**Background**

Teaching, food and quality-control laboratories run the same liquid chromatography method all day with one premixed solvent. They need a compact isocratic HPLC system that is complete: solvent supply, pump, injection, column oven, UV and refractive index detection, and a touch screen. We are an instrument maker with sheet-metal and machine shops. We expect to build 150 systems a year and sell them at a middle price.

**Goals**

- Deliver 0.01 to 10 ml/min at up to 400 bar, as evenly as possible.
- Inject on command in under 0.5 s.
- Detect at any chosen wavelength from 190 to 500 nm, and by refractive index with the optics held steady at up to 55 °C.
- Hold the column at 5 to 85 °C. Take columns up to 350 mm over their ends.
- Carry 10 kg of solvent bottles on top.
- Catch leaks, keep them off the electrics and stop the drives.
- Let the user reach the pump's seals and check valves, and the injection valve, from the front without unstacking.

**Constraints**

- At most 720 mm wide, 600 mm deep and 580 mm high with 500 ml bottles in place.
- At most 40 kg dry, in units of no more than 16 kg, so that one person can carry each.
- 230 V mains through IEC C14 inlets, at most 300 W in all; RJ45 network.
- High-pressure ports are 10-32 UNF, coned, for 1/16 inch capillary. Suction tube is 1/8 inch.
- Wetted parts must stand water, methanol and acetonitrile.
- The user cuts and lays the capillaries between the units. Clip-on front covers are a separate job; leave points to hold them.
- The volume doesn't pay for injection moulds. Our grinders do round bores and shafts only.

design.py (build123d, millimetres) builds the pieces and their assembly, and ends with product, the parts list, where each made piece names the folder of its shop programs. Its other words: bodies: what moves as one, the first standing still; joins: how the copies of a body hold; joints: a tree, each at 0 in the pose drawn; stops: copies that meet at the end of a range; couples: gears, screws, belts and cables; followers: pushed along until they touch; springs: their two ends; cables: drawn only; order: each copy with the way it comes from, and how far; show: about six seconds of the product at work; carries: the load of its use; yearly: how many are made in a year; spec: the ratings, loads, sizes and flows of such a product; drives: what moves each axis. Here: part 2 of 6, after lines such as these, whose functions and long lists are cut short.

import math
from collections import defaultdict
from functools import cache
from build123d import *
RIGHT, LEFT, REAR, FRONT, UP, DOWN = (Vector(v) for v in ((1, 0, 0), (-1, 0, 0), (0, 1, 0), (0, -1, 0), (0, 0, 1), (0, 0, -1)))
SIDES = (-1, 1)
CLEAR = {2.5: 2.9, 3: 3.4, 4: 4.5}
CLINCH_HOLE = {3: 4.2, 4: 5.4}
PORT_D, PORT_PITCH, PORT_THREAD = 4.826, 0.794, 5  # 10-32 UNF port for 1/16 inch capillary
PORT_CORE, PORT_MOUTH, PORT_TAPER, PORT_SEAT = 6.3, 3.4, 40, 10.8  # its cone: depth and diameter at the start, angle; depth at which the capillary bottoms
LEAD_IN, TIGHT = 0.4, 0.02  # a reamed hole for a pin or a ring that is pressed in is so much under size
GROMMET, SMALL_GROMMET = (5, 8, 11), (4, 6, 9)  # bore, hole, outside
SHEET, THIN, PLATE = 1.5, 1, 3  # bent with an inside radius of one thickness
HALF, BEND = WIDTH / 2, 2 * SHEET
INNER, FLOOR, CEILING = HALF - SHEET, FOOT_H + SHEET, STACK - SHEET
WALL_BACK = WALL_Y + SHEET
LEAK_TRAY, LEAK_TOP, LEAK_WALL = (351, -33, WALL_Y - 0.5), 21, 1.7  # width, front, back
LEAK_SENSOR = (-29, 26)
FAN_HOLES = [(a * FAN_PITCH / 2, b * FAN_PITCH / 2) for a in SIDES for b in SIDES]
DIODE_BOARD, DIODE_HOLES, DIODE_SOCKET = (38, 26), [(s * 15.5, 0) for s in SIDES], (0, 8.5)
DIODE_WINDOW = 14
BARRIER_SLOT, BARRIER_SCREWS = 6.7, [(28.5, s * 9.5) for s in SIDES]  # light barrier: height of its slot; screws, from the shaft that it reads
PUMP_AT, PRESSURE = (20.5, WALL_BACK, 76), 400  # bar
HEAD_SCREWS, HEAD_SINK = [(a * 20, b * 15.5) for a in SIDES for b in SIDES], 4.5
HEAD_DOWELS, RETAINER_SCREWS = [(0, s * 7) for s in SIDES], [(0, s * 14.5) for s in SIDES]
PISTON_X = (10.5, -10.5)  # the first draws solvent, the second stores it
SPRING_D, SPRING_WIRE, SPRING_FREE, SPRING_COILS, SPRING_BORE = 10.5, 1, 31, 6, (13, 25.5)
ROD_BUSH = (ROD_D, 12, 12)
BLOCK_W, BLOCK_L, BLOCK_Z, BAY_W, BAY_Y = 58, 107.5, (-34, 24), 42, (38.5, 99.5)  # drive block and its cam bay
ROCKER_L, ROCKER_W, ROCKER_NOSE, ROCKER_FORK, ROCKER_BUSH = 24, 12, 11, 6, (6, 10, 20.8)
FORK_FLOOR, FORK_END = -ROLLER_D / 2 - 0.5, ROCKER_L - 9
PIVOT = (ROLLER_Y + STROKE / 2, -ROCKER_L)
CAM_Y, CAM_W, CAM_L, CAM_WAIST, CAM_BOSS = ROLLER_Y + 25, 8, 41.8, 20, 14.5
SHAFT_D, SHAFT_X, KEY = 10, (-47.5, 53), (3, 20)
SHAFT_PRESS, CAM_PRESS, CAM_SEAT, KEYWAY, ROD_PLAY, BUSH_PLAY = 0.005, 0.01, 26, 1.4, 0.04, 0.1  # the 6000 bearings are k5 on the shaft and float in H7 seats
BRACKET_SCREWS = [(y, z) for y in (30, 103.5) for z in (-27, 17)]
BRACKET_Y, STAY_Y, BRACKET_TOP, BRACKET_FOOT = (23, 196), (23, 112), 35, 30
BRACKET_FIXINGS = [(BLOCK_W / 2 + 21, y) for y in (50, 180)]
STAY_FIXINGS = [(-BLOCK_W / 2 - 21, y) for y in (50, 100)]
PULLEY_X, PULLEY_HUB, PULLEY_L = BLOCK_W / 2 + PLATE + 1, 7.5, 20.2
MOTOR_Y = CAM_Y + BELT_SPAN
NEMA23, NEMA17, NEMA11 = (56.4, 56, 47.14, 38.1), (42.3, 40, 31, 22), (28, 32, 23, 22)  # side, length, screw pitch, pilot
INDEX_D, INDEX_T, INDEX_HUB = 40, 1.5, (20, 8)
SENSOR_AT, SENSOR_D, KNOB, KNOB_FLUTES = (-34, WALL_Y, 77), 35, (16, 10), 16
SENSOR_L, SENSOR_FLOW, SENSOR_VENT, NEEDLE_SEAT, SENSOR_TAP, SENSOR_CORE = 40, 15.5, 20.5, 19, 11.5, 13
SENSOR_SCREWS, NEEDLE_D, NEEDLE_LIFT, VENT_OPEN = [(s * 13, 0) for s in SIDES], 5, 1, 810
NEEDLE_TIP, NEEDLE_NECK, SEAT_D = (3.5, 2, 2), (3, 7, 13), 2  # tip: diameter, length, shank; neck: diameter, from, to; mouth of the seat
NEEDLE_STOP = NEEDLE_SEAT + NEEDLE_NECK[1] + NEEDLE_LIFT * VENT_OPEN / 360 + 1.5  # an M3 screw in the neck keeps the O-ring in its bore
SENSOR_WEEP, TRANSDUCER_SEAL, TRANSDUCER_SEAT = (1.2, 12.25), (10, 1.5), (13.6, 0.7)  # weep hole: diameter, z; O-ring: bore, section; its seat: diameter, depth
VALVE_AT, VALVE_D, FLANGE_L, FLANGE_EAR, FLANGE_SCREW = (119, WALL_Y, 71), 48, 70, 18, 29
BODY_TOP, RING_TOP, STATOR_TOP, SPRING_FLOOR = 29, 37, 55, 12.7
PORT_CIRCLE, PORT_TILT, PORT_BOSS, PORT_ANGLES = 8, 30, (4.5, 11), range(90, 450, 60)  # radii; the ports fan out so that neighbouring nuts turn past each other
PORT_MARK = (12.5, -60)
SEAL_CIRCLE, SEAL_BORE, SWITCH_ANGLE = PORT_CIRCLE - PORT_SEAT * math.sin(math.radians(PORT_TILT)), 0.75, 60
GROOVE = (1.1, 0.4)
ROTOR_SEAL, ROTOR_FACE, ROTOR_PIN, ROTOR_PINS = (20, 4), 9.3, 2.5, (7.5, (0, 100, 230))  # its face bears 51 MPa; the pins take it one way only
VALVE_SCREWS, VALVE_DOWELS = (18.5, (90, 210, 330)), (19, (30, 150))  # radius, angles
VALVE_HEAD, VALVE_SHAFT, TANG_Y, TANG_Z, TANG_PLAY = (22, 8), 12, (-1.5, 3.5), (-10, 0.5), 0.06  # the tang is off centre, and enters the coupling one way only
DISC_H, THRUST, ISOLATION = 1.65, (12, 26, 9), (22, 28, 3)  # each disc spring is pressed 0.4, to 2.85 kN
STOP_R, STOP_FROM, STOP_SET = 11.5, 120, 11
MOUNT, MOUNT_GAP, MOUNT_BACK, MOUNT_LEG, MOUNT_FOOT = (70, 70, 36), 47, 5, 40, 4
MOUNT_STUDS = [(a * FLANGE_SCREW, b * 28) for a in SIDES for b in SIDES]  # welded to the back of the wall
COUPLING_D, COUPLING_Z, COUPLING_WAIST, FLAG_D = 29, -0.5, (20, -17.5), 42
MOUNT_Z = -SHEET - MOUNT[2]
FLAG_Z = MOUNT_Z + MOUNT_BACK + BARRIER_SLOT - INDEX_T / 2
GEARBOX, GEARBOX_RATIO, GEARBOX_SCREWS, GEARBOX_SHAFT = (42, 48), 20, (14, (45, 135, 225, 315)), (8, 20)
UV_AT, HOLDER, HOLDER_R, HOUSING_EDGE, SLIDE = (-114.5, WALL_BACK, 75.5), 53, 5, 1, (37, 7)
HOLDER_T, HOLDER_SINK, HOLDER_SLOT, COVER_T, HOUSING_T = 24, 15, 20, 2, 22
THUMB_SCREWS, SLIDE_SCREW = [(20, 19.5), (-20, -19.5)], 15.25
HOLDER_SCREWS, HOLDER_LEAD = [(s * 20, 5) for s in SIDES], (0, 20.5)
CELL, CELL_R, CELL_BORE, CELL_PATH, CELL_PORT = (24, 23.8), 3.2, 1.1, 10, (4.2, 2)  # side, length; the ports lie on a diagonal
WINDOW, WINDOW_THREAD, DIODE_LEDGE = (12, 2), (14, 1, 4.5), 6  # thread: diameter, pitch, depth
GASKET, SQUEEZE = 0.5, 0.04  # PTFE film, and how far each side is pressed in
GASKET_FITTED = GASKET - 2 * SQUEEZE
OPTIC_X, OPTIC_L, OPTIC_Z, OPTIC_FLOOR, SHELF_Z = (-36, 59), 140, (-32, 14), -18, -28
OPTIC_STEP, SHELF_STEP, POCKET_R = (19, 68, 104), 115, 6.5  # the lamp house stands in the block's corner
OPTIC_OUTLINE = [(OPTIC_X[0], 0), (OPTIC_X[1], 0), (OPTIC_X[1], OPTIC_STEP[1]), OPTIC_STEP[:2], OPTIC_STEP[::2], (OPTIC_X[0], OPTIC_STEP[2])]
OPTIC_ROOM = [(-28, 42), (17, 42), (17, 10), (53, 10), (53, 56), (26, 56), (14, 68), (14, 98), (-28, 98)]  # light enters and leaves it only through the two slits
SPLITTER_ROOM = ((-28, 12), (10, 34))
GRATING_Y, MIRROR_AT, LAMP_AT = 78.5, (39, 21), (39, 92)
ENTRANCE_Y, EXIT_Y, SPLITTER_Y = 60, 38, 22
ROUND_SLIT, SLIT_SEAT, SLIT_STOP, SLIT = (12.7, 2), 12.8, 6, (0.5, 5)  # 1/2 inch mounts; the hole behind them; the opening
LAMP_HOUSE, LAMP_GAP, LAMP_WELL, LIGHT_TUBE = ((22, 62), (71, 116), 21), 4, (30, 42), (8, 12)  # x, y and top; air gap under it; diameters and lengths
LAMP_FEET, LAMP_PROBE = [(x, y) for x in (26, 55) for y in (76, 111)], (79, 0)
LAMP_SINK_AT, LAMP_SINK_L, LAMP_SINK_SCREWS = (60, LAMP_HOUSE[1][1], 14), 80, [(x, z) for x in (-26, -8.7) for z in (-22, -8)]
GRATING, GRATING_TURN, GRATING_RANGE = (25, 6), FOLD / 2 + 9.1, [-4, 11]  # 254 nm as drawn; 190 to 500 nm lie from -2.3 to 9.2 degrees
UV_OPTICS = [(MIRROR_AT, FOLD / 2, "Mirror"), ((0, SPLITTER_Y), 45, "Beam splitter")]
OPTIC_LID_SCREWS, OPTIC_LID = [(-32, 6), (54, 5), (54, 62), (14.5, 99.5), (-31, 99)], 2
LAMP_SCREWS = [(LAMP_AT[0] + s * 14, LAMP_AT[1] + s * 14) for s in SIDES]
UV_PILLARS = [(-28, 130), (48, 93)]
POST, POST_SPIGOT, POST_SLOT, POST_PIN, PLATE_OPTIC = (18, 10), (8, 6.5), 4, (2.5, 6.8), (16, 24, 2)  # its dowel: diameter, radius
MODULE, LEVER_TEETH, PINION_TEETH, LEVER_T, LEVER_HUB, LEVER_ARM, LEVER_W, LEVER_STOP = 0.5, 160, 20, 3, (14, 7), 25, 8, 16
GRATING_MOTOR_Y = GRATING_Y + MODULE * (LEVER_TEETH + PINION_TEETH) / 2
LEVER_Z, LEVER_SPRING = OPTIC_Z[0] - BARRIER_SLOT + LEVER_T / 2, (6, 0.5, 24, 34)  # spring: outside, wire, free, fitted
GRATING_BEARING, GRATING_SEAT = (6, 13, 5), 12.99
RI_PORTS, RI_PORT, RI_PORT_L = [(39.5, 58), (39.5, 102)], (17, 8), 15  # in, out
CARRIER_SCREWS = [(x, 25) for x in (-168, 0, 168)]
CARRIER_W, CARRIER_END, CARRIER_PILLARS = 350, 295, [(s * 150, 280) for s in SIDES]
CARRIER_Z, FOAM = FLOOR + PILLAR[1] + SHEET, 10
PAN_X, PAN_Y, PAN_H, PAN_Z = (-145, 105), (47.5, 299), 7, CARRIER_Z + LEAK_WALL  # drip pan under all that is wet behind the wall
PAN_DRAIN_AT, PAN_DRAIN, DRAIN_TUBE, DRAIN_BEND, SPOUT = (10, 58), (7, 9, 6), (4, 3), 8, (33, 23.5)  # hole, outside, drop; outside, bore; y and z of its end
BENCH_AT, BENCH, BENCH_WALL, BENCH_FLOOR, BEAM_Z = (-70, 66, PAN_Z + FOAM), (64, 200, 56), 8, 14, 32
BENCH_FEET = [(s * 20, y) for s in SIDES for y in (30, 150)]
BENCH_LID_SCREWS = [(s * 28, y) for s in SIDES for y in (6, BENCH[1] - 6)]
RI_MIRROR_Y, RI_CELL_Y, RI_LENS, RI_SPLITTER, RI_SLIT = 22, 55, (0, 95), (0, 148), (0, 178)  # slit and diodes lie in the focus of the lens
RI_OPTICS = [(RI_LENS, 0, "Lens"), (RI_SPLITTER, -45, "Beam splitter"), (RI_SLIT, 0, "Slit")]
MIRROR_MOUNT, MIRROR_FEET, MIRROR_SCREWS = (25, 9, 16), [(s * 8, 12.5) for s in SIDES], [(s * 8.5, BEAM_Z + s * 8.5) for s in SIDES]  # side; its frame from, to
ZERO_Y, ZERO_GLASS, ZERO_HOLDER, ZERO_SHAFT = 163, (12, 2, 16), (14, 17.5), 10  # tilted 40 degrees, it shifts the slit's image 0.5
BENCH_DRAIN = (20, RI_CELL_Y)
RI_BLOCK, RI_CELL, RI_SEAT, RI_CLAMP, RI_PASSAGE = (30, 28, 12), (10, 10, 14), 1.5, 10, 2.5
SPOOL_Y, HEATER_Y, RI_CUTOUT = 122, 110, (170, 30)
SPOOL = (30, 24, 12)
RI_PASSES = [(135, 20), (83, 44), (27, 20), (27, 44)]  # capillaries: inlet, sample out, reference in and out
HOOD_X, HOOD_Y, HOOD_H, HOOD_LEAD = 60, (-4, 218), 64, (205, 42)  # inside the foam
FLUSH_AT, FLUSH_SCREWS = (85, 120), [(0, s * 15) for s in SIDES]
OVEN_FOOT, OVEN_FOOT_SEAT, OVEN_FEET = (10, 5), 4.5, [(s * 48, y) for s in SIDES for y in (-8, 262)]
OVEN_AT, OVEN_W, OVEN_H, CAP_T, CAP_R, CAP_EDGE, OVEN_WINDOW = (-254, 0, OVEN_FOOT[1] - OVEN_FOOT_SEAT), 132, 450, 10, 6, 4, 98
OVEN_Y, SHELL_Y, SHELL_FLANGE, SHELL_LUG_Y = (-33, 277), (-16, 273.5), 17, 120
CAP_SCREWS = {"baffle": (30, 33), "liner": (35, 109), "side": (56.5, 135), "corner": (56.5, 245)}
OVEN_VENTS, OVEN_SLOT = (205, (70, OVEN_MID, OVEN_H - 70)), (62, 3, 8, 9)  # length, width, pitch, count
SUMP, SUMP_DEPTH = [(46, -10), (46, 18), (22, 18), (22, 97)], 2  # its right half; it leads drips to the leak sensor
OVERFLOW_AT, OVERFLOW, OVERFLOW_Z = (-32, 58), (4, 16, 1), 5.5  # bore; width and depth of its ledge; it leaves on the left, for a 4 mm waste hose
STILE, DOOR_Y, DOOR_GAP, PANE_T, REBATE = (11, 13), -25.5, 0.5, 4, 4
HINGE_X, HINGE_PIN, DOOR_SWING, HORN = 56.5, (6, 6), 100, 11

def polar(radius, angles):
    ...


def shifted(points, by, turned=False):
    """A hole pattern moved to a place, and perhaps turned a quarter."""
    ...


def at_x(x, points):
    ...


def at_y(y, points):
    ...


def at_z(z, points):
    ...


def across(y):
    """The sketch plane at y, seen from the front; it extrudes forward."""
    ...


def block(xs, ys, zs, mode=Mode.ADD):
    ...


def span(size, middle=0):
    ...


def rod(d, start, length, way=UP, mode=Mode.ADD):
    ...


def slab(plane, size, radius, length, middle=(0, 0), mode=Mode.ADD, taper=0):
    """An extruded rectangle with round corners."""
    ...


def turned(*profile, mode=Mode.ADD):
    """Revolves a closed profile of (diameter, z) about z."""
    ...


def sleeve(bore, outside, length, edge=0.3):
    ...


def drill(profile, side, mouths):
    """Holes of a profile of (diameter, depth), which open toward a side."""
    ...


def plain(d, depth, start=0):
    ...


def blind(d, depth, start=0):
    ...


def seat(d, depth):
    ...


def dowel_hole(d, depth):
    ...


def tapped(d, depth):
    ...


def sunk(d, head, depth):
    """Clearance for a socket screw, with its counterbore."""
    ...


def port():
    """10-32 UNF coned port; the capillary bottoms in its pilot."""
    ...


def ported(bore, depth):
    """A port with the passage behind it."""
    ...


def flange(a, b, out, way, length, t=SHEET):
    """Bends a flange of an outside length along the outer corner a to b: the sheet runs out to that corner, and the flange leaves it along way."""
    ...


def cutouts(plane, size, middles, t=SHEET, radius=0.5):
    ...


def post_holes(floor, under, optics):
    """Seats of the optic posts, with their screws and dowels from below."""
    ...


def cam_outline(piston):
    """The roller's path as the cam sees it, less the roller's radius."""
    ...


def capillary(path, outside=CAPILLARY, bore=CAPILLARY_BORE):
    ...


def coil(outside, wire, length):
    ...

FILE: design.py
@cache
def make_drive_block():
    bush_end = SPRING_BORE[1] + ROD_BUSH[2]
    with BuildPart() as drive:
        block(span(BLOCK_W), (0, BLOCK_L), BLOCK_Z)
        slab(Plane.XY.offset(BLOCK_Z[0]), (BAY_W, BAY_Y[1] - BAY_Y[0]), POCKET_R, BLOCK_Z[1] - BLOCK_Z[0], (0, sum(BAY_Y) / 2), Mode.SUBTRACT)
        drill(seat(*SPRING_BORE) + plain(ROD_BUSH[1], bush_end, SPRING_BORE[1]) + plain(10, BAY_Y[0] + 3, bush_end), FRONT, [(x, 0, 0) for x in PISTON_X])
        drill(tapped(4, 11), FRONT, at_y(0, HEAD_SCREWS))
        drill(tapped(3, 8), FRONT, at_y(0, RETAINER_SCREWS))
        drill(dowel_hole(3 - TIGHT, 8.5), FRONT, at_y(0, HEAD_DOWELS))
        for s in SIDES:
            drill(seat(CAM_SEAT, BLOCK_W / 2), RIGHT * s, [(s * BLOCK_W / 2, CAM_Y, 0)])
            drill(seat(ROCKER_BUSH[0] - TIGHT, BLOCK_W / 2), RIGHT * s, at_x(s * BLOCK_W / 2, [PIVOT]))
            drill(tapped(4, 9), RIGHT * s, at_x(s * BLOCK_W / 2, BRACKET_SCREWS))
    return drive.part


@cache
def make_rocker():
    """It swings about x; the nose is concentric with the roller."""
    boss, back = 7.5, 5.5
    with BuildPart() as rocker:
        with BuildSketch(Plane.YZ) as side:
            with Locations((0, ROCKER_L)):
                Circle(ROCKER_NOSE)
                Rectangle(2 * ROCKER_NOSE, 2 * back, align=(Align.MAX, Align.CENTER), mode=Mode.INTERSECT)
                Circle(back)
            Circle(boss)
            Rectangle(2 * back, ROCKER_L, align=(Align.CENTER, Align.MIN))
            fillet([v for v in side.vertices() if 0 < v.Y < ROCKER_L - 1 and abs(v.X) < boss], 3.5)
        extrude(amount=ROCKER_W / 2, both=True)
        with BuildSketch(across(back)):
            SlotCenterPoint((0, FORK_END + ROCKER_L / 2), (0, FORK_END), ROCKER_FORK)
        extrude(amount=back - FORK_FLOOR, mode=Mode.SUBTRACT)
        drill(seat(ROCKER_BUSH[1], ROCKER_W), RIGHT, [(ROCKER_W / 2, 0, 0)])
        drill(seat(5 - TIGHT, ROCKER_W), RIGHT, [(ROCKER_W / 2, 0, ROCKER_L)])
    return rocker.part


@cache
def make_rocker_bush():
    bore, outside, length = ROCKER_BUSH
    with BuildPart() as bush:
        sleeve(bore + BUSH_PLAY, outside + 0.04, length, 0.5)  # pressing it in takes up 0.04 of the play
    return bush.part


@cache
def make_twin_cam():
    # Only whole rounds can be ground, so the lobes, like the rockers' noses, run as milled and hardened
    with BuildPart() as cam:
        rod(CAM_BOSS, (0, 0, -CAM_L / 2), CAM_L)
        rod(CAM_WAIST, (0, 0, PISTON_X[1]), 2 * PISTON_X[0])
        for piston, x in enumerate(PISTON_X):
            with BuildSketch(Plane.XY.offset(x)):
                with BuildLine():
                    Spline(*cam_outline(piston), periodic=True)
                make_face()
            extrude(amount=CAM_W / 2, both=True)
        drill(seat(SHAFT_D - CAM_PRESS, CAM_L), UP, [(0, 0, CAM_L / 2)])
        block((0, SHAFT_D / 2 + KEYWAY), span(KEY[0]), span(CAM_L), Mode.SUBTRACT)  # DIN 6885 keyway
    return cam.part


INDEX_X = -BLOCK_W / 2 - PLATE - BARRIER_SLOT + INDEX_T / 2


@cache
def make_camshaft():
    (left, right), d = SHAFT_X, SHAFT_D + SHAFT_PRESS
    with BuildPart() as shaft:
        turned((0, left), (d - 1, left), (d, left + 0.5), (d, right - 0.5), (d - 1, right), (0, right))
        with BuildSketch(Plane.YZ.offset(SHAFT_D / 2 - 1.8)):
            SlotOverall(KEY[1], KEY[0], rotation=90)
        extrude(amount=SHAFT_D, mode=Mode.SUBTRACT)
        for ends in ((left, INDEX_X), (PULLEY_X, right)):  # flats for the set screws
            block((SHAFT_D / 2 - 0.5, SHAFT_D), span(d), ends, Mode.SUBTRACT)
    return shaft.part


@cache
def make_index_disc():
    hub, length = INDEX_HUB
    with BuildPart() as disc:
        turned((0, 0), (INDEX_D, 0), (INDEX_D, INDEX_T), (hub, INDEX_T), (hub, INDEX_T + length - 0.5), (hub - 1, INDEX_T + length), (0, INDEX_T + length))
        drill(seat(SHAFT_D + 0.05, INDEX_T + length), UP, [(0, 0, INDEX_T + length)])
        drill(plain(4, hub / 2), RIGHT, [(hub / 2, 0, INDEX_T + length / 2)])
        with BuildSketch(), Locations((0, -INDEX_D / 2)):
            SlotOverall(14, 4, rotation=90)
        extrude(amount=INDEX_T, mode=Mode.SUBTRACT)
    return disc.part


def pump_leg(s, ys, fixings):
    """A side plate of the drive block: it holds a bearing and the pivot pin in, and stands on the base."""
    inner, floor = s * BLOCK_W / 2, FLOOR - PUMP_AT[2]
    block((inner, inner + s * PLATE), ys, (floor + 2 * PLATE, BRACKET_TOP))
    flange((inner, ys[0], floor), (inner, ys[1], floor), DOWN, RIGHT * s, BRACKET_FOOT, PLATE)
    drill(plain(21, PLATE), LEFT * s, [(inner, CAM_Y, 0)])
    drill(plain(CLEAR[4], PLATE), LEFT * s, at_x(inner, BRACKET_SCREWS))
    drill(plain(CLINCH_HOLE[4], PLATE), DOWN, at_z(floor, fixings))


MOTOR_SCREWS = [(MOTOR_Y + a * NEMA23[2] / 2, b * NEMA23[2] / 2) for a in SIDES for b in SIDES]
PUMP_BARRIER = [(CAM_Y + v, u) for u, v in BARRIER_SCREWS]


@cache
def make_pump_bracket():
    with BuildPart() as bracket:
        pump_leg(1, BRACKET_Y, BRACKET_FIXINGS)
        with BuildSketch(Plane.YZ.offset(BLOCK_W / 2)):  # slots to tighten the belt
            with Locations((MOTOR_Y, 0)):
                SlotCenterToCenter(3, NEMA23[3] + 0.4)
            with Locations(*MOTOR_SCREWS):
                SlotCenterToCenter(3, CLEAR[4])
        extrude(amount=PLATE, mode=Mode.SUBTRACT)
    return bracket.part


@cache
def make_pump_stay():
    with BuildPart() as stay:
        pump_leg(-1, STAY_Y, STAY_FIXINGS)
        drill(plain(CLINCH_HOLE[3], PLATE), RIGHT, at_x(-BLOCK_W / 2, PUMP_BARRIER))
    return stay.part


# ---------------------------------------------------------------- pressure sensor
NEEDLE_BORE = SENSOR_L - NEEDLE_SEAT


@cache
def make_sensor_body():
    r = SENSOR_D / 2
    with BuildPart() as body:
        turned((0, 0), (SENSOR_D - 1, 0), (SENSOR_D, 0.5), (SENSOR_D, SENSOR_L - 3), (SENSOR_D - 6, SENSOR_L), (0, SENSOR_L))
        gland = [(NEEDLE_D + 0.4, SENSOR_CORE), *plain(NEEDLE_D, NEEDLE_BORE, SENSOR_CORE + 0.2), (SEAT_D, NEEDLE_BORE), (1.5, NEEDLE_BORE + (SEAT_D - 1.5) / 2)]
        drill(plain(8, SENSOR_TAP) + plain(7, SENSOR_CORE, SENSOR_TAP) + gland, UP, [(0, 0, SENSOR_L)])  # M8 x 1 for the needle
        drill(plain(*TRANSDUCER_SEAT) + plain(10, SENSOR_TAP, TRANSDUCER_SEAT[1]) + plain(9, SENSOR_CORE, SENSOR_TAP) + plain(1.5, NEEDLE_SEAT, SENSOR_CORE), DOWN, [(0, 0, 0)])  # M10 x 1 for the transducer
        drill(tapped(4, 8), DOWN, at_z(0, SENSOR_SCREWS))
        for s in SIDES:  # in from below, out at the top
            drill(ported(1.4, r - 0.2), REAR * s, [(0, s * r, SENSOR_FLOW)])
        drill(ported(1.4, r - 1.5), RIGHT, [(r, 0, SENSOR_VENT)])
        drill(plain(3, r - 1), FRONT, [(0, -r, NEEDLE_STOP)])
        weep = (LEFT + FRONT).normalized()  # obliquely down, past the inlet port
        drill(plain(SENSOR_WEEP[0], r - 3), weep, [weep * r + UP * SENSOR_WEEP[1]])  # leads a leak at the transducer's nose out in front of the wall
    return body.part


@cache
def make_needle_tip():
    """Its cone shuts the passage at z = 0, so that no steel turns on steel."""
    d, length, shank_d = NEEDLE_TIP
    with BuildPart() as tip:
        turned((0, -0.5), (SEAT_D - 1, -0.5), (d, (d - SEAT_D) / 2), (d, length), (shank_d + 0.05, length), (shank_d + 0.05, 2 * length - 0.3), (shank_d - 0.5, 2 * length), (0, 2 * length))
    return tip.part


@cache
def make_vent_needle():
    """The stem is knurled for the knob."""
    d, top, (_, start, shank_d), (neck, low, high) = NEEDLE_D - 0.06, NEEDLE_BORE + 1, NEEDLE_TIP, NEEDLE_NECK
    with BuildPart() as needle:
        turned((0, start), (3.6, start), (d, start + 0.7), (d, 4), (3.5, 4), (3.5, 5.5), (d, 5.5), (d, low), (neck, low), (neck, high), (6.6, high), (8, high + 0.7), (8, top - 2),
               (6, top - 2), (6, top), (6, top + 6.5), (5, top + 7), (0, top + 7))
        drill(blind(shank_d, start + 0.3), DOWN, [(0, 0, start)])
    return needle.part


def flutes(d, count, length):
    """Shallow grooves for the fingers round a knob that stands on z = 0."""
    with PolarLocations(d / 2 + 0.8, count):
        Cylinder(1.25, length, align=(Align.CENTER, Align.CENTER, Align.MIN), mode=Mode.SUBTRACT)


@cache
def make_vent_knob():
    d, length = KNOB
    with BuildPart() as knob:
        turned((0, 0), (d - 1, 0), (d, 0.5), (d, length - 1), (d - 2, length), (0, length))
        flutes(d, KNOB_FLUTES, length)
        drill(plain(d - 6, 0.4), UP, [(0, 0, length)])
        drill(seat(5.9, 7), DOWN, [(0, 0, 0)])
    return knob.part


# ---------------------------------------------------------------- injection valve
def valve_shell(low, high):
    turned((0, low), (VALVE_D - 0.6, low), (VALVE_D, low + 0.3), (VALVE_D, high - 0.3), (VALVE_D - 0.6, high), (0, high))
    drill(plain(CLEAR[4], high - low), UP, at_z(high, polar(*VALVE_SCREWS)))


def stator_port(angle):
    """A port's mouth on the cone, and the way it faces."""
    tilt, (x, y) = math.radians(PORT_TILT), polar(1, [angle])[0]
    return (PORT_CIRCLE * x, PORT_CIRCLE * y, STATOR_TOP - (PORT_CIRCLE - PORT_BOSS[0]) * math.tan(tilt)), Vector(x * math.sin(tilt), y * math.sin(tilt), math.cos(tilt))


STATOR_FACE = STATOR_TOP - (PORT_BOSS[1] - PORT_BOSS[0]) * math.tan(math.radians(PORT_TILT))


@cache
def make_valve_stator():
    with BuildPart() as stator:
        turned((0, RING_TOP), (VALVE_D - 0.6, RING_TOP), (VALVE_D, RING_TOP + 0.3), (VALVE_D, STATOR_FACE - 1), (VALVE_D - 2, STATOR_FACE), (2 * PORT_BOSS[1], STATOR_FACE),
               (2 * PORT_BOSS[0], STATOR_TOP), (0, STATOR_TOP))
        for angle in PORT_ANGLES:
            mouth, side = stator_port(angle)
            drill([(PORT_D, -0.5), *port()[1:]], side, [mouth])
        drill(blind(SEAL_BORE, 7), DOWN, at_z(RING_TOP, polar(SEAL_CIRCLE, PORT_ANGLES)))
        drill(tapped(4, 10), DOWN, at_z(RING_TOP, polar(*VALVE_SCREWS)))
        drill(dowel_hole(3.05, 5), DOWN, at_z(RING_TOP, polar(*VALVE_DOWELS)))
        drill(blind(2, 1), UP, at_z(STATOR_FACE, polar(PORT_MARK[0], [PORT_MARK[1]])))
    return stator.part


@cache
def make_stator_ring():
    with BuildPart() as ring:
        valve_shell(BODY_TOP, RING_TOP)
        drill(seat(*ISOLATION[1:]) + plain(VALVE_HEAD[0] + 0.4, RING_TOP - BODY_TOP, ISOLATION[2]), DOWN, [(0, 0, BODY_TOP)])
        drill(seat(3 - TIGHT, RING_TOP - BODY_TOP), UP, at_z(RING_TOP, polar(*VALVE_DOWELS)))
    return ring.part


@cache
def make_valve_body():
    with BuildPart() as body:
        valve_shell(PLATE, BODY_TOP)
        drill(plain(THRUST[1] + 0.6, BODY_TOP - SPRING_FLOOR) + plain(16, BODY_TOP - PLATE, BODY_TOP - SPRING_FLOOR), UP, [(0, 0, BODY_TOP)])
        drill(seat(16, 1), DOWN, [(0, 0, PLATE)])
        drill(dowel_hole(3.05, 5), UP, at_z(BODY_TOP, polar(*VALVE_DOWELS)))
    return body.part


@cache
def make_valve_flange():
    r, end, ear = VALVE_D / 2, FLANGE_L / 2, FLANGE_EAR / 2
    touch = polar(r, [math.degrees(math.atan2(ear, end) + math.acos(r / math.hypot(end, ear)))])[0]
    play = math.degrees(0.15 / STOP_R)
    with BuildPart() as plate:
        with BuildSketch() as outline:
            Circle(r)
            Polygon((end, -ear), (end, ear), touch, (-touch[0], touch[1]), (-end, ear), (-end, -ear), (-touch[0], -touch[1]), (touch[0], -touch[1]), align=None)
            fillet([v for v in outline.vertices() if abs(v.X) > r], 5)
            SlotArc(Edge.make_circle(STOP_R, start_angle=STOP_FROM + play, end_angle=STOP_FROM + SWITCH_ANGLE - play), 3.3, mode=Mode.SUBTRACT)
        extrude(amount=PLATE)
        drill(plain(VALVE_SHAFT + 1, PLATE), UP, [(0, 0, PLATE)])
        drill(plain(CLEAR[4], PLATE), UP, at_z(PLATE, polar(*VALVE_SCREWS) + polar(FLANGE_SCREW, (0, 180))))
    return plate.part


SEAL_Z = RING_TOP - ROTOR_SEAL[1]


@cache
def make_rotor_seal():
    d, t = ROTOR_SEAL
    with BuildPart() as rotor:
        turned((0, 0), (d - 0.6, 0), (d, 0.3), (d, t - 0.5), (ROTOR_FACE, t - 0.5), (ROTOR_FACE, t), (0, t))
        drill(plain(ROTOR_PIN + 0.05, t), UP, at_z(t, polar(*ROTOR_PINS)))
        with BuildSketch(Plane.XY.offset(t)):
            for angle in PORT_ANGLES[1::2]:  # load: 2-3, 4-5 and 6-1
                SlotArc(Edge.make_circle(SEAL_CIRCLE, start_angle=angle, end_angle=angle + SWITCH_ANGLE), GROOVE[0])
        extrude(amount=-GROOVE[1], dir=UP, mode=Mode.SUBTRACT)
    return rotor.part


@cache
def make_valve_shaft():
    (head, t), d, end = VALVE_HEAD, VALVE_SHAFT - 0.03, TANG_Z[0]
    head -= 0.06
    with BuildPart() as shaft:
        turned((0, end), (d - 1, end), (d, end + 0.5), (d, SEAL_Z - t), (head, SEAL_Z - t), (head, SEAL_Z - 0.5), (head - 1, SEAL_Z), (0, SEAL_Z))
        drill(dowel_hole(ROTOR_PIN - TIGHT, 6), UP, at_z(SEAL_Z, polar(*ROTOR_PINS)))
        for s, y in zip(SIDES, TANG_Y):
            block(span(d), (y, s * d), TANG_Z, Mode.SUBTRACT)
    return shaft.part


COUPLING_SCREW = FLAG_Z + 5


@cache
def make_valve_coupling():
    """The valve's tang slips into its slot. Its rim darkens the light barrier between the two positions."""
    with BuildPart() as coupling:
        turned((0, FLAG_Z), (FLAG_D, FLAG_Z), (FLAG_D, FLAG_Z + INDEX_T), (COUPLING_WAIST[0], FLAG_Z + INDEX_T), COUPLING_WAIST, (COUPLING_D, COUPLING_WAIST[1]),
               (COUPLING_D, COUPLING_Z - 0.5), (COUPLING_D - 1, COUPLING_Z), (0, COUPLING_Z))
        drill(dowel_hole(GEARBOX_SHAFT[0], MOUNT_Z + GEARBOX_SHAFT[1] - FLAG_Z + 1.5), DOWN, [(0, 0, FLAG_Z)])
        block(span(COUPLING_D), span(TANG_Y[1] - TANG_Y[0] + TANG_PLAY, sum(TANG_Y) / 2), (TANG_Z[0] - 0.5, COUPLING_Z), Mode.SUBTRACT)
        drill(dowel_hole(3 - TIGHT, STOP_SET + 1), UP, at_z(COUPLING_Z, polar(STOP_R, [STOP_FROM])))
        drill(plain(5, COUPLING_D / 2), REAR, [(0, COUPLING_D / 2, COUPLING_SCREW)])
        with BuildSketch(Plane.XY.offset(FLAG_Z)), PolarLocations(FLAG_D / 2, 2, 90 - SWITCH_ANGLE, 2 * SWITCH_ANGLE):
            SlotOverall(10, 4)
        extrude(amount=INDEX_T, mode=Mode.SUBTRACT)
    return coupling.part


VALVE_BARRIER = [(v, u) for u, v in BARRIER_SCREWS]


@cache
def make_valve_mount():
    back = MOUNT_Z + MOUNT_BACK
    with BuildPart() as mount:
        slab(Plane.XY.offset(MOUNT_Z), MOUNT[:2], 3, MOUNT[2])
        block(span(MOUNT_GAP), span(MOUNT[1]), (back, 0), Mode.SUBTRACT)
        for a in SIDES:  # feet, on which it stays when the valve is off
            for b in SIDES:
                corner = (a * (MOUNT_GAP / 2 - POCKET_R + MOUNT[0] / 2), b * (MOUNT_LEG + MOUNT[1]) / 2)
                slab(Plane.XY.offset(MOUNT_Z), MOUNT[:2], POCKET_R, MOUNT[2] - MOUNT_FOOT, corner, Mode.SUBTRACT)
        drill(plain(CLEAR[4], MOUNT_FOOT), UP, at_z(-SHEET, MOUNT_STUDS))
        drill(tapped(4, 10), UP, at_z(-SHEET, polar(FLANGE_SCREW, (0, 180))))
        drill(plain(CLEAR[3], MOUNT_BACK), UP, at_z(back, polar(*GEARBOX_SCREWS)))
        drill(plain(3, MOUNT_BACK), UP, at_z(back, VALVE_BARRIER))
        drill(seat(NEMA17[3], MOUNT_BACK), DOWN, [(0, 0, MOUNT_Z)])
    return mount.part


# ---------------------------------------------------------------- UV detector
HOLDER_FRONT = -SHEET - HOLDER_T
HOUSING_BACK, CELL_Y = HOLDER_FRONT - COVER_T, -SHEET - HOLDER_T / 2
UV_MOTOR_SCREWS = [(a * NEMA11[2] / 2, GRATING_MOTOR_Y + b * NEMA11[2] / 2) for a in SIDES for b in SIDES]
UV_BARRIER = [(-u, GRATING_Y + v) for u, v in BARRIER_SCREWS]
SPRING_ANCHOR = (LEVER_ARM, GRATING_Y - LEVER_SPRING[3] - 3)
REFERENCE_SCREWS = shifted(DIODE_HOLES, (SPLITTER_Y, 0))
LEVER_STOPS = [tuple(Vector(LEVER_STOP, s * (LEVER_W / 2 + 1.5)).rotate(Axis.Z, angle) + (0, GRATING_Y))[:2] for s, angle in zip(SIDES, GRATING_RANGE)]
LAMP_FLOOR = SHELF_Z + LAMP_GAP


def optic_outline(z):
    with BuildSketch(Plane.XY.offset(z)) as outline:
        Polygon(*OPTIC_OUTLINE, align=None)
        fillet(outline.vertices().sort_by_distance(OPTIC_STEP[:2])[0], POCKET_R)
    return outline.sketch


@cache
def make_optical_block():
    (low, high), (left, right), (xs, ys) = OPTIC_Z, OPTIC_X, SPLITTER_ROOM
    with BuildPart() as bench:
        with BuildSketch(Plane.XY.offset(low)) as shelf:
            Polygon((left, 0), (right, 0), (right, SHELF_STEP), (OPTIC_STEP[0], SHELF_STEP), (OPTIC_STEP[0], OPTIC_L), (left, OPTIC_L), align=None)
            fillet(shelf.vertices().sort_by_distance((OPTIC_STEP[0], SHELF_STEP))[0], 8.5)
        extrude(amount=SHELF_Z - low)
        extrude(optic_outline(SHELF_Z), high - SHELF_Z, dir=UP)
        with BuildSketch(Plane.XY.offset(OPTIC_FLOOR)) as room:
            Polygon(*OPTIC_ROOM, align=None)
            fillet([room.vertices().sort_by_distance(OPTIC_ROOM[k])[0] for k in (0, 2, 3, 4, 7, 8)], POCKET_R)
        extrude(amount=high - OPTIC_FLOOR, dir=UP, mode=Mode.SUBTRACT)
        slab(Plane.XY.offset(OPTIC_FLOOR), (xs[1] - xs[0], ys[1] - ys[0]), POCKET_R, high - OPTIC_FLOOR, (sum(xs) / 2, sum(ys) / 2), Mode.SUBTRACT)
        drill(plain(SLIT_SEAT, EXIT_Y) + plain(SLIT_STOP, OPTIC_ROOM[0][1], EXIT_Y), FRONT, [(0, 0, 0)])
        deep = OPTIC_STEP[1] - ENTRANCE_Y
        drill(plain(SLIT_SEAT, deep) + plain(SLIT_STOP, OPTIC_STEP[1] - OPTIC_ROOM[4][1], deep), REAR, [(LAMP_AT[0], OPTIC_STEP[1], 0)])
        drill(tapped(3, 7), UP, at_z(high, OPTIC_LID_SCREWS))
        post_holes(OPTIC_FLOOR, low, UV_OPTICS)
        drill(seat(GRATING_SEAT, OPTIC_FLOOR - low - 1) + plain(11, OPTIC_FLOOR - low, OPTIC_FLOOR - low - 1), DOWN, [(0, GRATING_Y, low)])
        drill(seat(NEMA11[3], SHELF_Z - low), UP, [(0, GRATING_MOTOR_Y, SHELF_Z)])
        for d, places in ((2.5, UV_MOTOR_SCREWS), (3, LAMP_FEET), (4, UV_PILLARS)):
            drill(plain(CLEAR[d], SHELF_Z - low), UP, at_z(SHELF_Z, places))
        drill(tapped(3, 7), DOWN, at_z(low, UV_BARRIER + [SPRING_ANCHOR]))
        drill(dowel_hole(3 - TIGHT, 8), DOWN, at_z(low, LEVER_STOPS))
        drill(tapped(3, 7), FRONT, at_y(0, HOLDER_SCREWS))
        drill(plain(DIODE_WINDOW, xs[0] - left), LEFT, [(left, SPLITTER_Y, 0)])
        drill(tapped(2.5, 5), LEFT, at_x(left, REFERENCE_SCREWS))
    return bench.part


@cache
def make_optical_lid():
    with BuildPart() as lid:
        extrude(optic_outline(0), OPTIC_LID, dir=UP)
        drill(plain(CLEAR[3], OPTIC_LID), DOWN, at_z(0, OPTIC_LID_SCREWS))
    return lid.part


@cache
def make_lamp_house():
    """It stands clear of the optical block on four insulators, and gives the lamp's heat to its own sink."""
    xs, ys, top = LAMP_HOUSE
    with BuildPart() as house:
        slab(Plane.XY.offset(LAMP_FLOOR), (xs[1] - xs[0], ys[1] - ys[0]), 5, top - LAMP_FLOOR, (sum(xs) / 2, sum(ys) / 2))
        drill(plain(*LAMP_WELL), UP, at_z(top, [LAMP_AT]))
        drill(tapped(3, 8), UP, at_z(top, LAMP_SCREWS))
        drill(tapped(3, 9), DOWN, at_z(LAMP_FLOOR, LAMP_FEET))
        deep = ENTRANCE_Y + ROUND_SLIT[1] + LIGHT_TUBE[1] + 0.3 - ys[0]
        drill(plain(SLIT_SEAT, deep) + plain(LIGHT_TUBE[0], LAMP_AT[1] - ys[0], deep), FRONT, [(LAMP_AT[0], ys[0], 0)])
        drill(tapped(3, 7), REAR, at_y(ys[1], shifted(LAMP_SINK_SCREWS, LAMP_SINK_AT[::2])))
        drill(tapped(4, 8.5), RIGHT, at_x(xs[1], [LAMP_PROBE]))
    return house.part


@cache
def make_lamp_insulator():
    return spacer(CLEAR[3], 8, LAMP_GAP)


@cache
def make_light_tube():
    """It keeps the light in between lamp house and slit, and the heat out."""
    return spacer(LIGHT_TUBE[0], ROUND_SLIT[0], LIGHT_TUBE[1])


@cache
def make_lamp_heat_sink():
    return heat_sink([(CLEAR[3], LAMP_SINK_SCREWS)], LAMP_SINK_L)


@cache
def make_optic_post():
    """An optic is bonded against one flank of its slot; a dowel sets its aim, and a screw from below holds it."""
    (d, top), (spigot, length), t = POST, POST_SPIGOT, PLATE_OPTIC[2]
    spigot -= 0.04
    with BuildPart() as post:
        turned((0, -length), (spigot - 1, -length), (spigot, 0.5 - length), (spigot, 0), (d, 0), (d, top), (0, top))
        drill(tapped(3, 7.5), DOWN, [(0, 0, -length)])
        drill(blind(POST_PIN[0] + 0.02, 5), DOWN, [(0, POST_PIN[1], 0)])
        block(span(d), (-t / 2, t / 2 + 0.2), (top - POST_SLOT, top), Mode.SUBTRACT)
    return post.part


@cache
def make_grating_shaft():
    """The grating's ruled face lies in the axis."""
    low, shoulder, d = LEVER_Z - LEVER_T - LEVER_HUB[1], OPTIC_FLOOR - 1, GRATING_BEARING[0]
    slip, tight = d - 0.03, d + 0.005  # k5 in the bearings
    with BuildPart() as shaft:
        turned((0, low), (d - 1, low), (slip, low + 0.5), (slip, OPTIC_Z[0] - 1.5), (tight, OPTIC_Z[0] - 0.5), (tight, shoulder), (8, shoulder), (8, shoulder + 2), (22, shoulder + 2), (22, 8), (0, 8))
        with Locations(Rot(0, 0, GRATING_TURN)):
            block(span(22), (-11, GRATING[1]), (-GRATING[0] / 2, 8), Mode.SUBTRACT)
        block(span(d), (-d, 0.5 - d / 2), (low, LEVER_Z - LEVER_T), Mode.SUBTRACT)
    return shaft.part


def spacer(bore, outside, length):
    with BuildPart() as ring:
        sleeve(bore, outside, length, 0.2)
    return ring.part


@cache
def make_bearing_spacer():
    return spacer(6.1, 8, OPTIC_FLOOR - OPTIC_Z[0] - 1 - 2 * GRATING_BEARING[2])


@cache
def make_lever_spacer():
    return spacer(6.1, 8, OPTIC_Z[0] - LEVER_Z)


BACKLASH = 0.05


def tooth_gaps(teeth, numbers):
    """Involute gaps of 20 degrees; tooth 0 lies on x."""
    pitch = MODULE * teeth / 2
    base_r, root, tip = pitch * math.cos(math.radians(20)), pitch - 1.25 * MODULE, pitch + 1.3 * MODULE
    involute = lambda r: math.tan(math.acos(min(base_r / r, 1))) - math.acos(min(base_r / r, 1))
    half = lambda r: math.degrees(math.pi / (2 * teeth) + BACKLASH / (2 * pitch) + involute(r) - involute(pitch))
    radii = [root + (tip - root) * k / 4 for k in range(5)]
    for k in numbers:
        middle = (k + 0.5) * 360 / teeth
        Polygon(*[polar(r, [middle - half(r)])[0] for r in radii], *[polar(r, [middle + half(r)])[0] for r in radii[::-1]], align=None, mode=Mode.SUBTRACT)


LEVER_TIP, LEVER_FAN = MODULE * (LEVER_TEETH / 2 + 1), (7, 6)  # teeth on each side of the mesh


def grating_lever(teeth=True):
    """Toothed sector along x, spring arm along y and home flag against it; the hub is on top."""
    fan = [-LEVER_FAN[1] * 360 / LEVER_TEETH - 360 / LEVER_TEETH / 2, LEVER_FAN[0] * 360 / LEVER_TEETH + 360 / LEVER_TEETH / 2]
    with BuildPart() as lever:
        with BuildSketch() as plan:
            Polygon((0, 0), *polar(2 * LEVER_TIP, fan), align=None)
            Circle(LEVER_TIP, mode=Mode.INTERSECT)
            Rectangle(30, 12, align=(Align.MIN, Align.CENTER))
            Circle(LEVER_HUB[0] / 2 + 3)
            with Locations((0, LEVER_ARM / 2)):
                SlotCenterToCenter(LEVER_ARM, LEVER_W, rotation=90)
            Rectangle(5, 19.5, align=(Align.MIN, Align.MAX))
            if teeth:
                tooth_gaps(LEVER_TEETH, range(-LEVER_FAN[1] - 1, LEVER_FAN[0] + 1))
        extrude(amount=LEVER_T)
        rod(LEVER_HUB[0], (0, 0, LEVER_T), LEVER_HUB[1])
        drill(seat(GRATING_BEARING[0], LEVER_T + LEVER_HUB[1]), DOWN, [(0, 0, 0)])
        drill(plain(3, LEVER_T), DOWN, [(0, LEVER_ARM, 0)])
        drill(plain(3, LEVER_HUB[0] / 2), LEFT, [(-LEVER_HUB[0] / 2, 0, LEVER_T + LEVER_HUB[1] / 2)])
    return lever.part


@cache
def make_grating_lever():
    return grating_lever()


PINION_W = 6


def grating_pinion(teeth=True):
    with BuildPart() as pinion:
        with BuildSketch():
            Circle(MODULE * (PINION_TEETH / 2 + 1))
            if teeth:
                tooth_gaps(PINION_TEETH, range(PINION_TEETH))
        extrude(amount=PINION_W)
        drill(seat(4.97, PINION_W), UP, [(0, 0, PINION_W)])
    return pinion.part


@cache
def make_grating_pinion():
    return grating_pinion()


@cache
def make_lever_spring():
    return coil(*LEVER_SPRING[:2], LEVER_SPRING[3])


@cache
def make_cell_holder():
    """The cell rests on two ledges, and draws out to the front with its fittings on."""
    with BuildPart() as holder:
        slab(across(-SHEET), (HOLDER, HOLDER), HOLDER_R, HOLDER_T)
        slab(across(-SHEET), (CELL[0] + 0.2, CELL[0] + 0.2), CELL_R + 0.1, HOLDER_T, mode=Mode.SUBTRACT)
        block(span(HOLDER_SLOT), (HOLDER_FRONT, 0), (-HOLDER, 0), Mode.SUBTRACT)
        drill(sunk(3, HOLDER_SINK, HOLDER_T), FRONT, at_y(HOLDER_FRONT, HOLDER_SCREWS))
        drill(tapped(3, 10), FRONT, at_y(HOLDER_FRONT, THUMB_SCREWS))
        drill(plain(SMALL_GROMMET[2] + 0.5, 2) + plain(6, HOLDER_T, 2), REAR, at_y(-SHEET, [HOLDER_LEAD]))
        drill(tapped(3, 7), DOWN, [(s * SLIDE_SCREW, CELL_Y, -HOLDER / 2) for s in SIDES])
    return holder.part


@cache
def make_cell_cover():
    """It holds the cell in, and keeps daylight and drips from the diode."""
    with BuildPart() as cover:
        slab(across(HOLDER_FRONT), (HOLDER, HOLDER), HOLDER_R, COVER_T)
        for d, places in ((10, [(0, 0)]), (8, [HOLDER_LEAD]), (CLEAR[3], THUMB_SCREWS)):  # the lead is held clear of its edge by the holder's narrower bore
            drill(plain(d, COVER_T), REAR, at_y(HOLDER_FRONT, places))
    return cover.part

@cache
def make_diode_housing():
    with BuildPart() as housing:
        slab(across(HOUSING_BACK), (HOLDER, HOLDER), HOLDER_R, HOUSING_T)
        fillet(housing.edges().group_by(Axis.Y)[0], HOUSING_EDGE)
        slab(across(HOUSING_BACK), (DIODE_BOARD[0] + 5, DIODE_BOARD[1] + 3), 3.5, DIODE_LEDGE, mode=Mode.SUBTRACT)
        slab(across(HOUSING_BACK), (25, 38), 3.5, HOUSING_T - 4, (0, 4.5), Mode.SUBTRACT)
        drill(tapped(2.5, 6), REAR, at_y(HOUSING_BACK - DIODE_LEDGE, DIODE_HOLES))
        drill(plain(CLEAR[3], HOUSING_T), REAR, at_y(HOUSING_BACK, THUMB_SCREWS))
    return housing.part


@cache
def make_cell_slide():
    """It shuts the holder from below; its slot is open to the rear, so that it comes off the two capillaries."""
    low, length = -HOLDER / 2 - SLIDE[1], HOLDER_T - 1
    with BuildPart() as slide:
        slab(Plane.XY.offset(low), (SLIDE[0], length), 1, SLIDE[1], (0, CELL_Y))
        slab(Plane.XY.offset(low), (2 * CELL_PORT[0] + 5, length), 3.5, SLIDE[1], (0, CELL_Y + length / 2 - CELL_PORT[1] - 2.5), Mode.SUBTRACT)
        drill(plain(CLEAR[3], SLIDE[1]), DOWN, [(s * SLIDE_SCREW, CELL_Y, low) for s in SIDES])
    return slide.part


WINDOW_Y = CELL_PATH / 2
CELL_MOUTHS = [(s * CELL_PORT[0], s * CELL_PORT[1], -CELL[0] / 2) for s in SIDES]


@cache
def make_flow_cell():
    """The flow runs in a Z: along one window to the bore, through it, and away along the other."""
    (side, length), (d, pitch, depth), (x, y) = CELL, WINDOW_THREAD, CELL_PORT
    floor, thread_end = length / 2 - WINDOW_Y + GASKET_FITTED, depth + 1.5 * pitch
    with BuildPart() as cell:
        slab(across(length / 2), (side, side), CELL_R, length)
        drill(ported(1, side / 2 - 0.1), DOWN, CELL_MOUTHS)
        for s in SIDES:
            drill(plain(d, depth) + plain(d - pitch, thread_end, depth) + plain(WINDOW[0] + 0.1, floor, thread_end) + plain(CELL_BORE, length / 2, floor), REAR * s, [(0, s * length / 2, 0)])
            drill(blind(0.9, length / 2 - floor - y), REAR * s, [(s * x, s * (length / 2 - floor), 0)])
            with BuildSketch(across(s * (length / 2 - floor))), Locations((s * x / 2, 0)):
                SlotCenterToCenter(x, GROOVE[0])
            extrude(amount=GROOVE[1], dir=FRONT * s, mode=Mode.SUBTRACT)
    return cell.part


@cache
def make_window_gasket():
    return coil(WINDOW[0], (WINDOW[0] - 1.6) / 2, GASKET)


WINDOW_SCREW_L = CELL[1] / 2 - WINDOW_Y - WINDOW[1] - 0.2


@cache
def make_window_screw():
    (d, pitch, _), length, nose = WINDOW_THREAD, WINDOW_SCREW_L, WINDOW[0] - 0.4
    with BuildPart() as screw:
        turned((5, 0), (nose, 0), (nose, 0.8), (d - pitch, 0.8), (d, 1.3), (d, length - 0.5), (d - pitch, length), (5, length))
        block(span(d), span(1.2), (length - 1, length), Mode.SUBTRACT)
    return screw.part


# ---------------------------------------------------------------- RI detector
BENCH_SCREWS = shifted(BENCH_FEET, BENCH_AT)
RI_DIODE_SCREWS = shifted(DIODE_HOLES, (RI_SPLITTER[1], BEAM_Z), True)
CUTOUT_SCREWS = [(RI_CUTOUT[0] + s * 12, RI_CUTOUT[1]) for s in SIDES]


@cache
def make_bench_carrier():
    with BuildPart() as carrier:
        block(span(CARRIER_W), (WALL_BACK + BEND, CARRIER_END), (CARRIER_Z - SHEET, CARRIER_Z))
        flange((-CARRIER_W / 2, WALL_BACK, CARRIER_Z), (CARRIER_W / 2, WALL_BACK, CARRIER_Z), FRONT, DOWN, CARRIER_Z - 18)
        drill(plain(CLINCH_HOLE[3], SHEET), FRONT, at_y(WALL_BACK, CARRIER_SCREWS))
        drill(plain(14, SHEET), FRONT, at_y(WALL_BACK, [LEAK_SENSOR]))
        drill(plain(CLEAR[4], SHEET), UP, at_z(CARRIER_Z, CARRIER_PILLARS + BENCH_SCREWS))
        drill(plain(CLEAR[3], SHEET), UP, at_z(CARRIER_Z, shifted(FLUSH_SCREWS, FLUSH_AT)))
        drill(plain(PAN_DRAIN[1] + 2, SHEET), UP, at_z(CARRIER_Z, [PAN_DRAIN_AT]))
        cutouts(across(WALL_BACK + SHEET), (DRAIN_TUBE[0] + 2, 20), [(PAN_DRAIN_AT[0], SPOUT[1] - 7)], radius=2)
    return carrier.part


def drip_pan_body(wall):
    """The outside of the pan, or with a wall the room in it."""
    size = (PAN_X[1] - PAN_X[0] - 2 * wall, PAN_Y[1] - PAN_Y[0] - 2 * wall)
    with BuildPart() as body:
        slab(Plane((0, 0, CARRIER_Z + PAN_H), x_dir=RIGHT, z_dir=DOWN), size, 5 - wall, PAN_H - wall, (sum(PAN_X) / 2, -sum(PAN_Y) / 2), taper=2)
        fillet(body.edges().group_by(Axis.Z)[0], 2.5 - wall)
    return body.part


PAN_HOLES = [(CLEAR[4], BENCH_SCREWS), (CLEAR[3], shifted(FLUSH_SCREWS, FLUSH_AT)), (PAN_DRAIN[0], [PAN_DRAIN_AT])]


@cache
def make_drip_pan():
    """It leads leaks away from the electrics; the bench's spacers and the flush valve clamp it, and shut its screw holes."""
    with BuildPart() as pan:
        add(drip_pan_body(0))
        add(drip_pan_body(LEAK_WALL), mode=Mode.SUBTRACT)
        for d, places in PAN_HOLES:
            drill(plain(d, LEAK_WALL), UP, at_z(PAN_Z, places))
    return pan.part


@cache
def make_pan_drain():
    """It is welded in flush with the pan's floor."""
    (hole, outside, drop), bore = PAN_DRAIN, DRAIN_TUBE[0] - 0.1
    with BuildPart() as drain:
        turned((bore, -drop), (outside - 1, -drop), (outside, 0.5 - drop), (outside, 0), (hole - 0.1, 0), (hole - 0.1, LEAK_WALL), (bore, LEAK_WALL))
    return drain.part


DRAIN_LEG, DRAIN_RUN = CARRIER_Z - SPOUT[1] - DRAIN_BEND, PAN_DRAIN_AT[1] - SPOUT[0] - DRAIN_BEND


@cache
def make_drain_tube():
    """It passes the wall, and ends over the leak tray and its sensor."""
    with BuildPart() as tube:
        with BuildLine(Plane.YZ) as path:
            FilletPolyline((0, 0), (0, -DRAIN_LEG - DRAIN_BEND), (-DRAIN_RUN - DRAIN_BEND, -DRAIN_LEG - DRAIN_BEND), radius=DRAIN_BEND)
        capillary(path.wire(), *DRAIN_TUBE)
    return tube.part


@cache
def make_ri_bench():
    width, length, height = BENCH
    with BuildPart() as bench:
        slab(Plane.XY, (width, length), 2, height, (0, length / 2))
        slab(Plane.XY.offset(BENCH_FLOOR), (width - 2 * BENCH_WALL, length - 2 * BENCH_WALL), 8.5, height, (0, length / 2), Mode.SUBTRACT)
        drill(tapped(3, 7), UP, at_z(height, BENCH_LID_SCREWS))
        drill(plain(3, BENCH_FLOOR), DOWN, at_z(0, [(s * RI_CLAMP, RI_CELL_Y) for s in SIDES] + [(0, SPOOL_Y)]))
        post_holes(BENCH_FLOOR, 0, RI_OPTICS)
        drill(sunk(3, 3.2, BENCH_FLOOR), DOWN, at_z(0, MIRROR_FEET))
        drill(plain(5, BENCH_WALL), FRONT, at_y(0, MIRROR_SCREWS))  # a key reaches the mirror's fine screws
        drill(plain(4.8, BENCH_FLOOR), DOWN, at_z(0, [BENCH_DRAIN]))
        drill(tapped(4, 10), DOWN, at_z(0, BENCH_FEET))
        drill(plain(3, BENCH_WALL), RIGHT, at_x(width / 2, RI_PASSES))
        drill(dowel_hole(6.05, 21), RIGHT, [(width / 2, HEATER_Y, BENCH_FLOOR / 2)])
        drill(plain(3, BENCH_FLOOR / 2), DOWN, [(width / 2 - 4, HEATER_Y, 0)])
        drill(tapped(3, 5), RIGHT, at_x(width / 2, CUTOUT_SCREWS))
        drill(plain(5.1, BENCH_WALL), REAR, [(RI_SLIT[0], length, BEAM_Z)])
        drill(plain(DIODE_WINDOW, BENCH_WALL), LEFT, [(-width / 2, RI_SPLITTER[1], BEAM_Z)])
        drill(tapped(2.5, 5), LEFT, at_x(-width / 2, RI_DIODE_SCREWS))
    return bench.part


@cache
def make_ri_lid():
    with BuildPart() as lid:
        slab(Plane.XY, BENCH[:2], 2, OPTIC_LID, (0, BENCH[1] / 2))
        drill(plain(CLEAR[3], OPTIC_LID), DOWN, at_z(0, BENCH_LID_SCREWS))
        drill(plain(NEMA11[3] + 0.2, OPTIC_LID), DOWN, [(0, ZERO_Y, 0)])
        drill(plain(CLEAR[2.5], OPTIC_LID), DOWN, at_z(0, shifted(corners(NEMA11), (0, ZERO_Y))))
    return lid.part


ZERO_SCREW = 3.5


@cache
def make_zero_holder():
    """It hangs on the motor's shaft, from z = 0 down; the zero glass is bonded in its slot."""
    (d, length), t = ZERO_HOLDER, ZERO_GLASS[1]
    with BuildPart() as holder:
        turned((0, 0), (d - 1, 0), (d, -0.5), (d, -length), (0, -length))
        drill(dowel_hole(5.02, ZERO_SHAFT - 1), UP, [(0, 0, 0)])
        drill(plain(3, d / 2), RIGHT, [(d / 2, 0, -ZERO_SCREW)])
        block(span(d), (-t / 2, t / 2 + 0.2), (-length, POST_SLOT - length), Mode.SUBTRACT)
    return holder.part


@cache
def make_ri_cell_block():
    """Its top feeds the sample and the reference chamber of the glass cell."""
    width, length, height = RI_BLOCK
    with BuildPart() as clamp:
        slab(Plane.XY, (width, length), 2, height)
        slab(Plane.XY.offset(height - RI_SEAT), (RI_CELL[0] + 0.2, RI_CELL[1] + 0.2), 1.6, RI_SEAT, mode=Mode.SUBTRACT)
        drill(plain(CLEAR[3], height), UP, [(s * RI_CLAMP, 0, height) for s in SIDES])
        for s in SIDES:
            drill(ported(1.1, length / 2 - RI_PASSAGE), REAR * s, [(0, s * length / 2, height / 2)])
            drill(blind(1, height / 2), UP, [(0, s * RI_PASSAGE, height)])
    return clamp.part


def cell_slice(length, hole):
    with BuildPart() as cell:
        slab(Plane.XY, RI_CELL[:2], 1.6, length)
        drill(plain(hole, length), DOWN, [(0, s * RI_PASSAGE, 0) for s in SIDES])
    return cell.part


@cache
def make_ri_gasket():
    return cell_slice(GASKET, 1.2)


@cache
def make_exchanger_spool():
    rim, drum, height = SPOOL
    with BuildPart() as spool:
        turned((CLEAR[3], 0), (rim, 0), (rim, 2), (drum, 2), (drum, height - 2), (rim, height - 2), (rim, height), (CLEAR[3], height))
    return spool.part


@cache
def make_bench_spacer():
    return spacer(CLEAR[4], 12, FOAM)


@cache
def make_ri_port():
    """Bulkhead union, M10 x 1."""
    d, t = RI_PORT
    with BuildPart() as union:
        turned((0, -RI_PORT_L), (8.6, -RI_PORT_L), (10, 0.7 - RI_PORT_L), (10, -1.5), (8.5, -1.5), (8.5, 0), (d, 0), (d, t - 1), (d - 2, t), (0, t))
        drill(port() + plain(1.1, t + RI_PORT_L - PORT_SEAT, PORT_SEAT), UP, [(0, 0, t)])
        drill(port(), DOWN, [(0, 0, -RI_PORT_L)])
    return union.part


def foam_plate(size, thickness, holes=(), windows=()):
    with BuildPart() as plate:
        with BuildSketch():
            Rectangle(*size)
            for d, places in holes:
                with Locations(*places):
                    Circle(d / 2, mode=Mode.SUBTRACT)
            for window, place in windows:
                with Locations(place):
                    RectangleRounded(*window, 2, mode=Mode.SUBTRACT)
        extrude(amount=thickness)
    return plate.part


HOOD_L, HOOD_MID = HOOD_Y[1] - HOOD_Y[0], sum(HOOD_Y) / 2
HOOD_PLAN = (2 * (HOOD_X + FOAM), HOOD_L + 2 * FOAM)


@cache
def make_foam_floor():
    """A channel leads what drips from the bench out into the pan."""
    return foam_plate(HOOD_PLAN, FOAM, [(12, shifted(BENCH_FEET, (0, -HOOD_MID)))], [((HOOD_X + FOAM, 10), (BENCH_DRAIN[0] - 5 + (HOOD_X + FOAM) / 2, BENCH_DRAIN[1] - HOOD_MID))])


@cache
def make_foam_roof():
    return foam_plate(HOOD_PLAN, FOAM, windows=[((NEMA11[0] + 2, NEMA11[0] + 2), (0, ZERO_Y - HOOD_MID))])


@cache
def make_foam_end():
    return foam_plate((2 * HOOD_X, HOOD_H), FOAM)


@cache
def make_foam_side():
    return foam_plate((HOOD_PLAN[1], HOOD_H), FOAM)


@cache
def make_foam_lead_side():
    """Its slots are open below, so that the hood lifts off the capillaries and leads."""
    slots = [(8, y, z + 4) for y, z in dict(RI_PASSES).items()] + [(14, *HOOD_LEAD)]
    return foam_plate((HOOD_PLAN[1], HOOD_H), FOAM, windows=[((width, 2 * top), (y - HOOD_MID, -HOOD_H / 2)) for width, y, top in slots])


# ---------------------------------------------------------------- column oven
EXHAUST = (OVEN_VENTS[0], OVEN_VENTS[1][-1])
EXHAUST_STUDS = shifted(FAN_HOLES, EXHAUST)


def cap_screws(*names):
    return [(s * CAP_SCREWS[name][0], CAP_SCREWS[name][1]) for name in names for s in SIDES]


def oven_cap():
    """Its inner face is on top. The screws have washers and wide holes, as the plastic grows more than the steel."""
    slab(Plane.XY, (OVEN_W, OVEN_Y[1] - OVEN_Y[0]), CAP_R, CAP_T, (0, sum(OVEN_Y) / 2))
    fillet(edges().group_by(Axis.Z)[0], CAP_EDGE)
    drill(plain(8.5, 4) + plain(4.5, CAP_T, 4), DOWN, at_z(0, cap_screws(*CAP_SCREWS)))
    drill(seat(HINGE_PIN[0], HINGE_PIN[1] + 0.5), UP, [(s * HINGE_X, DOOR_Y, CAP_T) for s in SIDES])


@cache
def make_oven_cap():
    with BuildPart() as cap:
        oven_cap()
    return cap.part


@cache
def make_lower_cap():
    """Its sump wets the leak sensor, and then spills over a ledge into the drain."""
    (bore, width, depth), (x, y) = OVERFLOW, OVERFLOW_AT
    with BuildPart() as cap:
        oven_cap()
        drill(plain(OVEN_FOOT[0] - 0.4, OVEN_FOOT_SEAT), DOWN, at_z(0, OVEN_FEET))
        with BuildSketch(Plane.XY.offset(CAP_T)) as sump:
            Polygon(*SUMP, *[(-u, v) for u, v in SUMP[::-1]], align=None)
            fillet(sump.vertices(), POCKET_R)
        extrude(amount=-SUMP_DEPTH, mode=Mode.SUBTRACT)
        slab(Plane.XY.offset(CAP_T - depth), (2 * width, width), POCKET_R, depth, (x + width / 2, y), Mode.SUBTRACT)
        drill(blind(bore - 0.5, CAP_T - OVERFLOW_Z), UP, [(x, y, CAP_T)])
        drill(blind(bore, OVEN_W / 2 + x + bore / 2), LEFT, [(-OVEN_W / 2, y, OVERFLOW_Z)])
    return cap.part
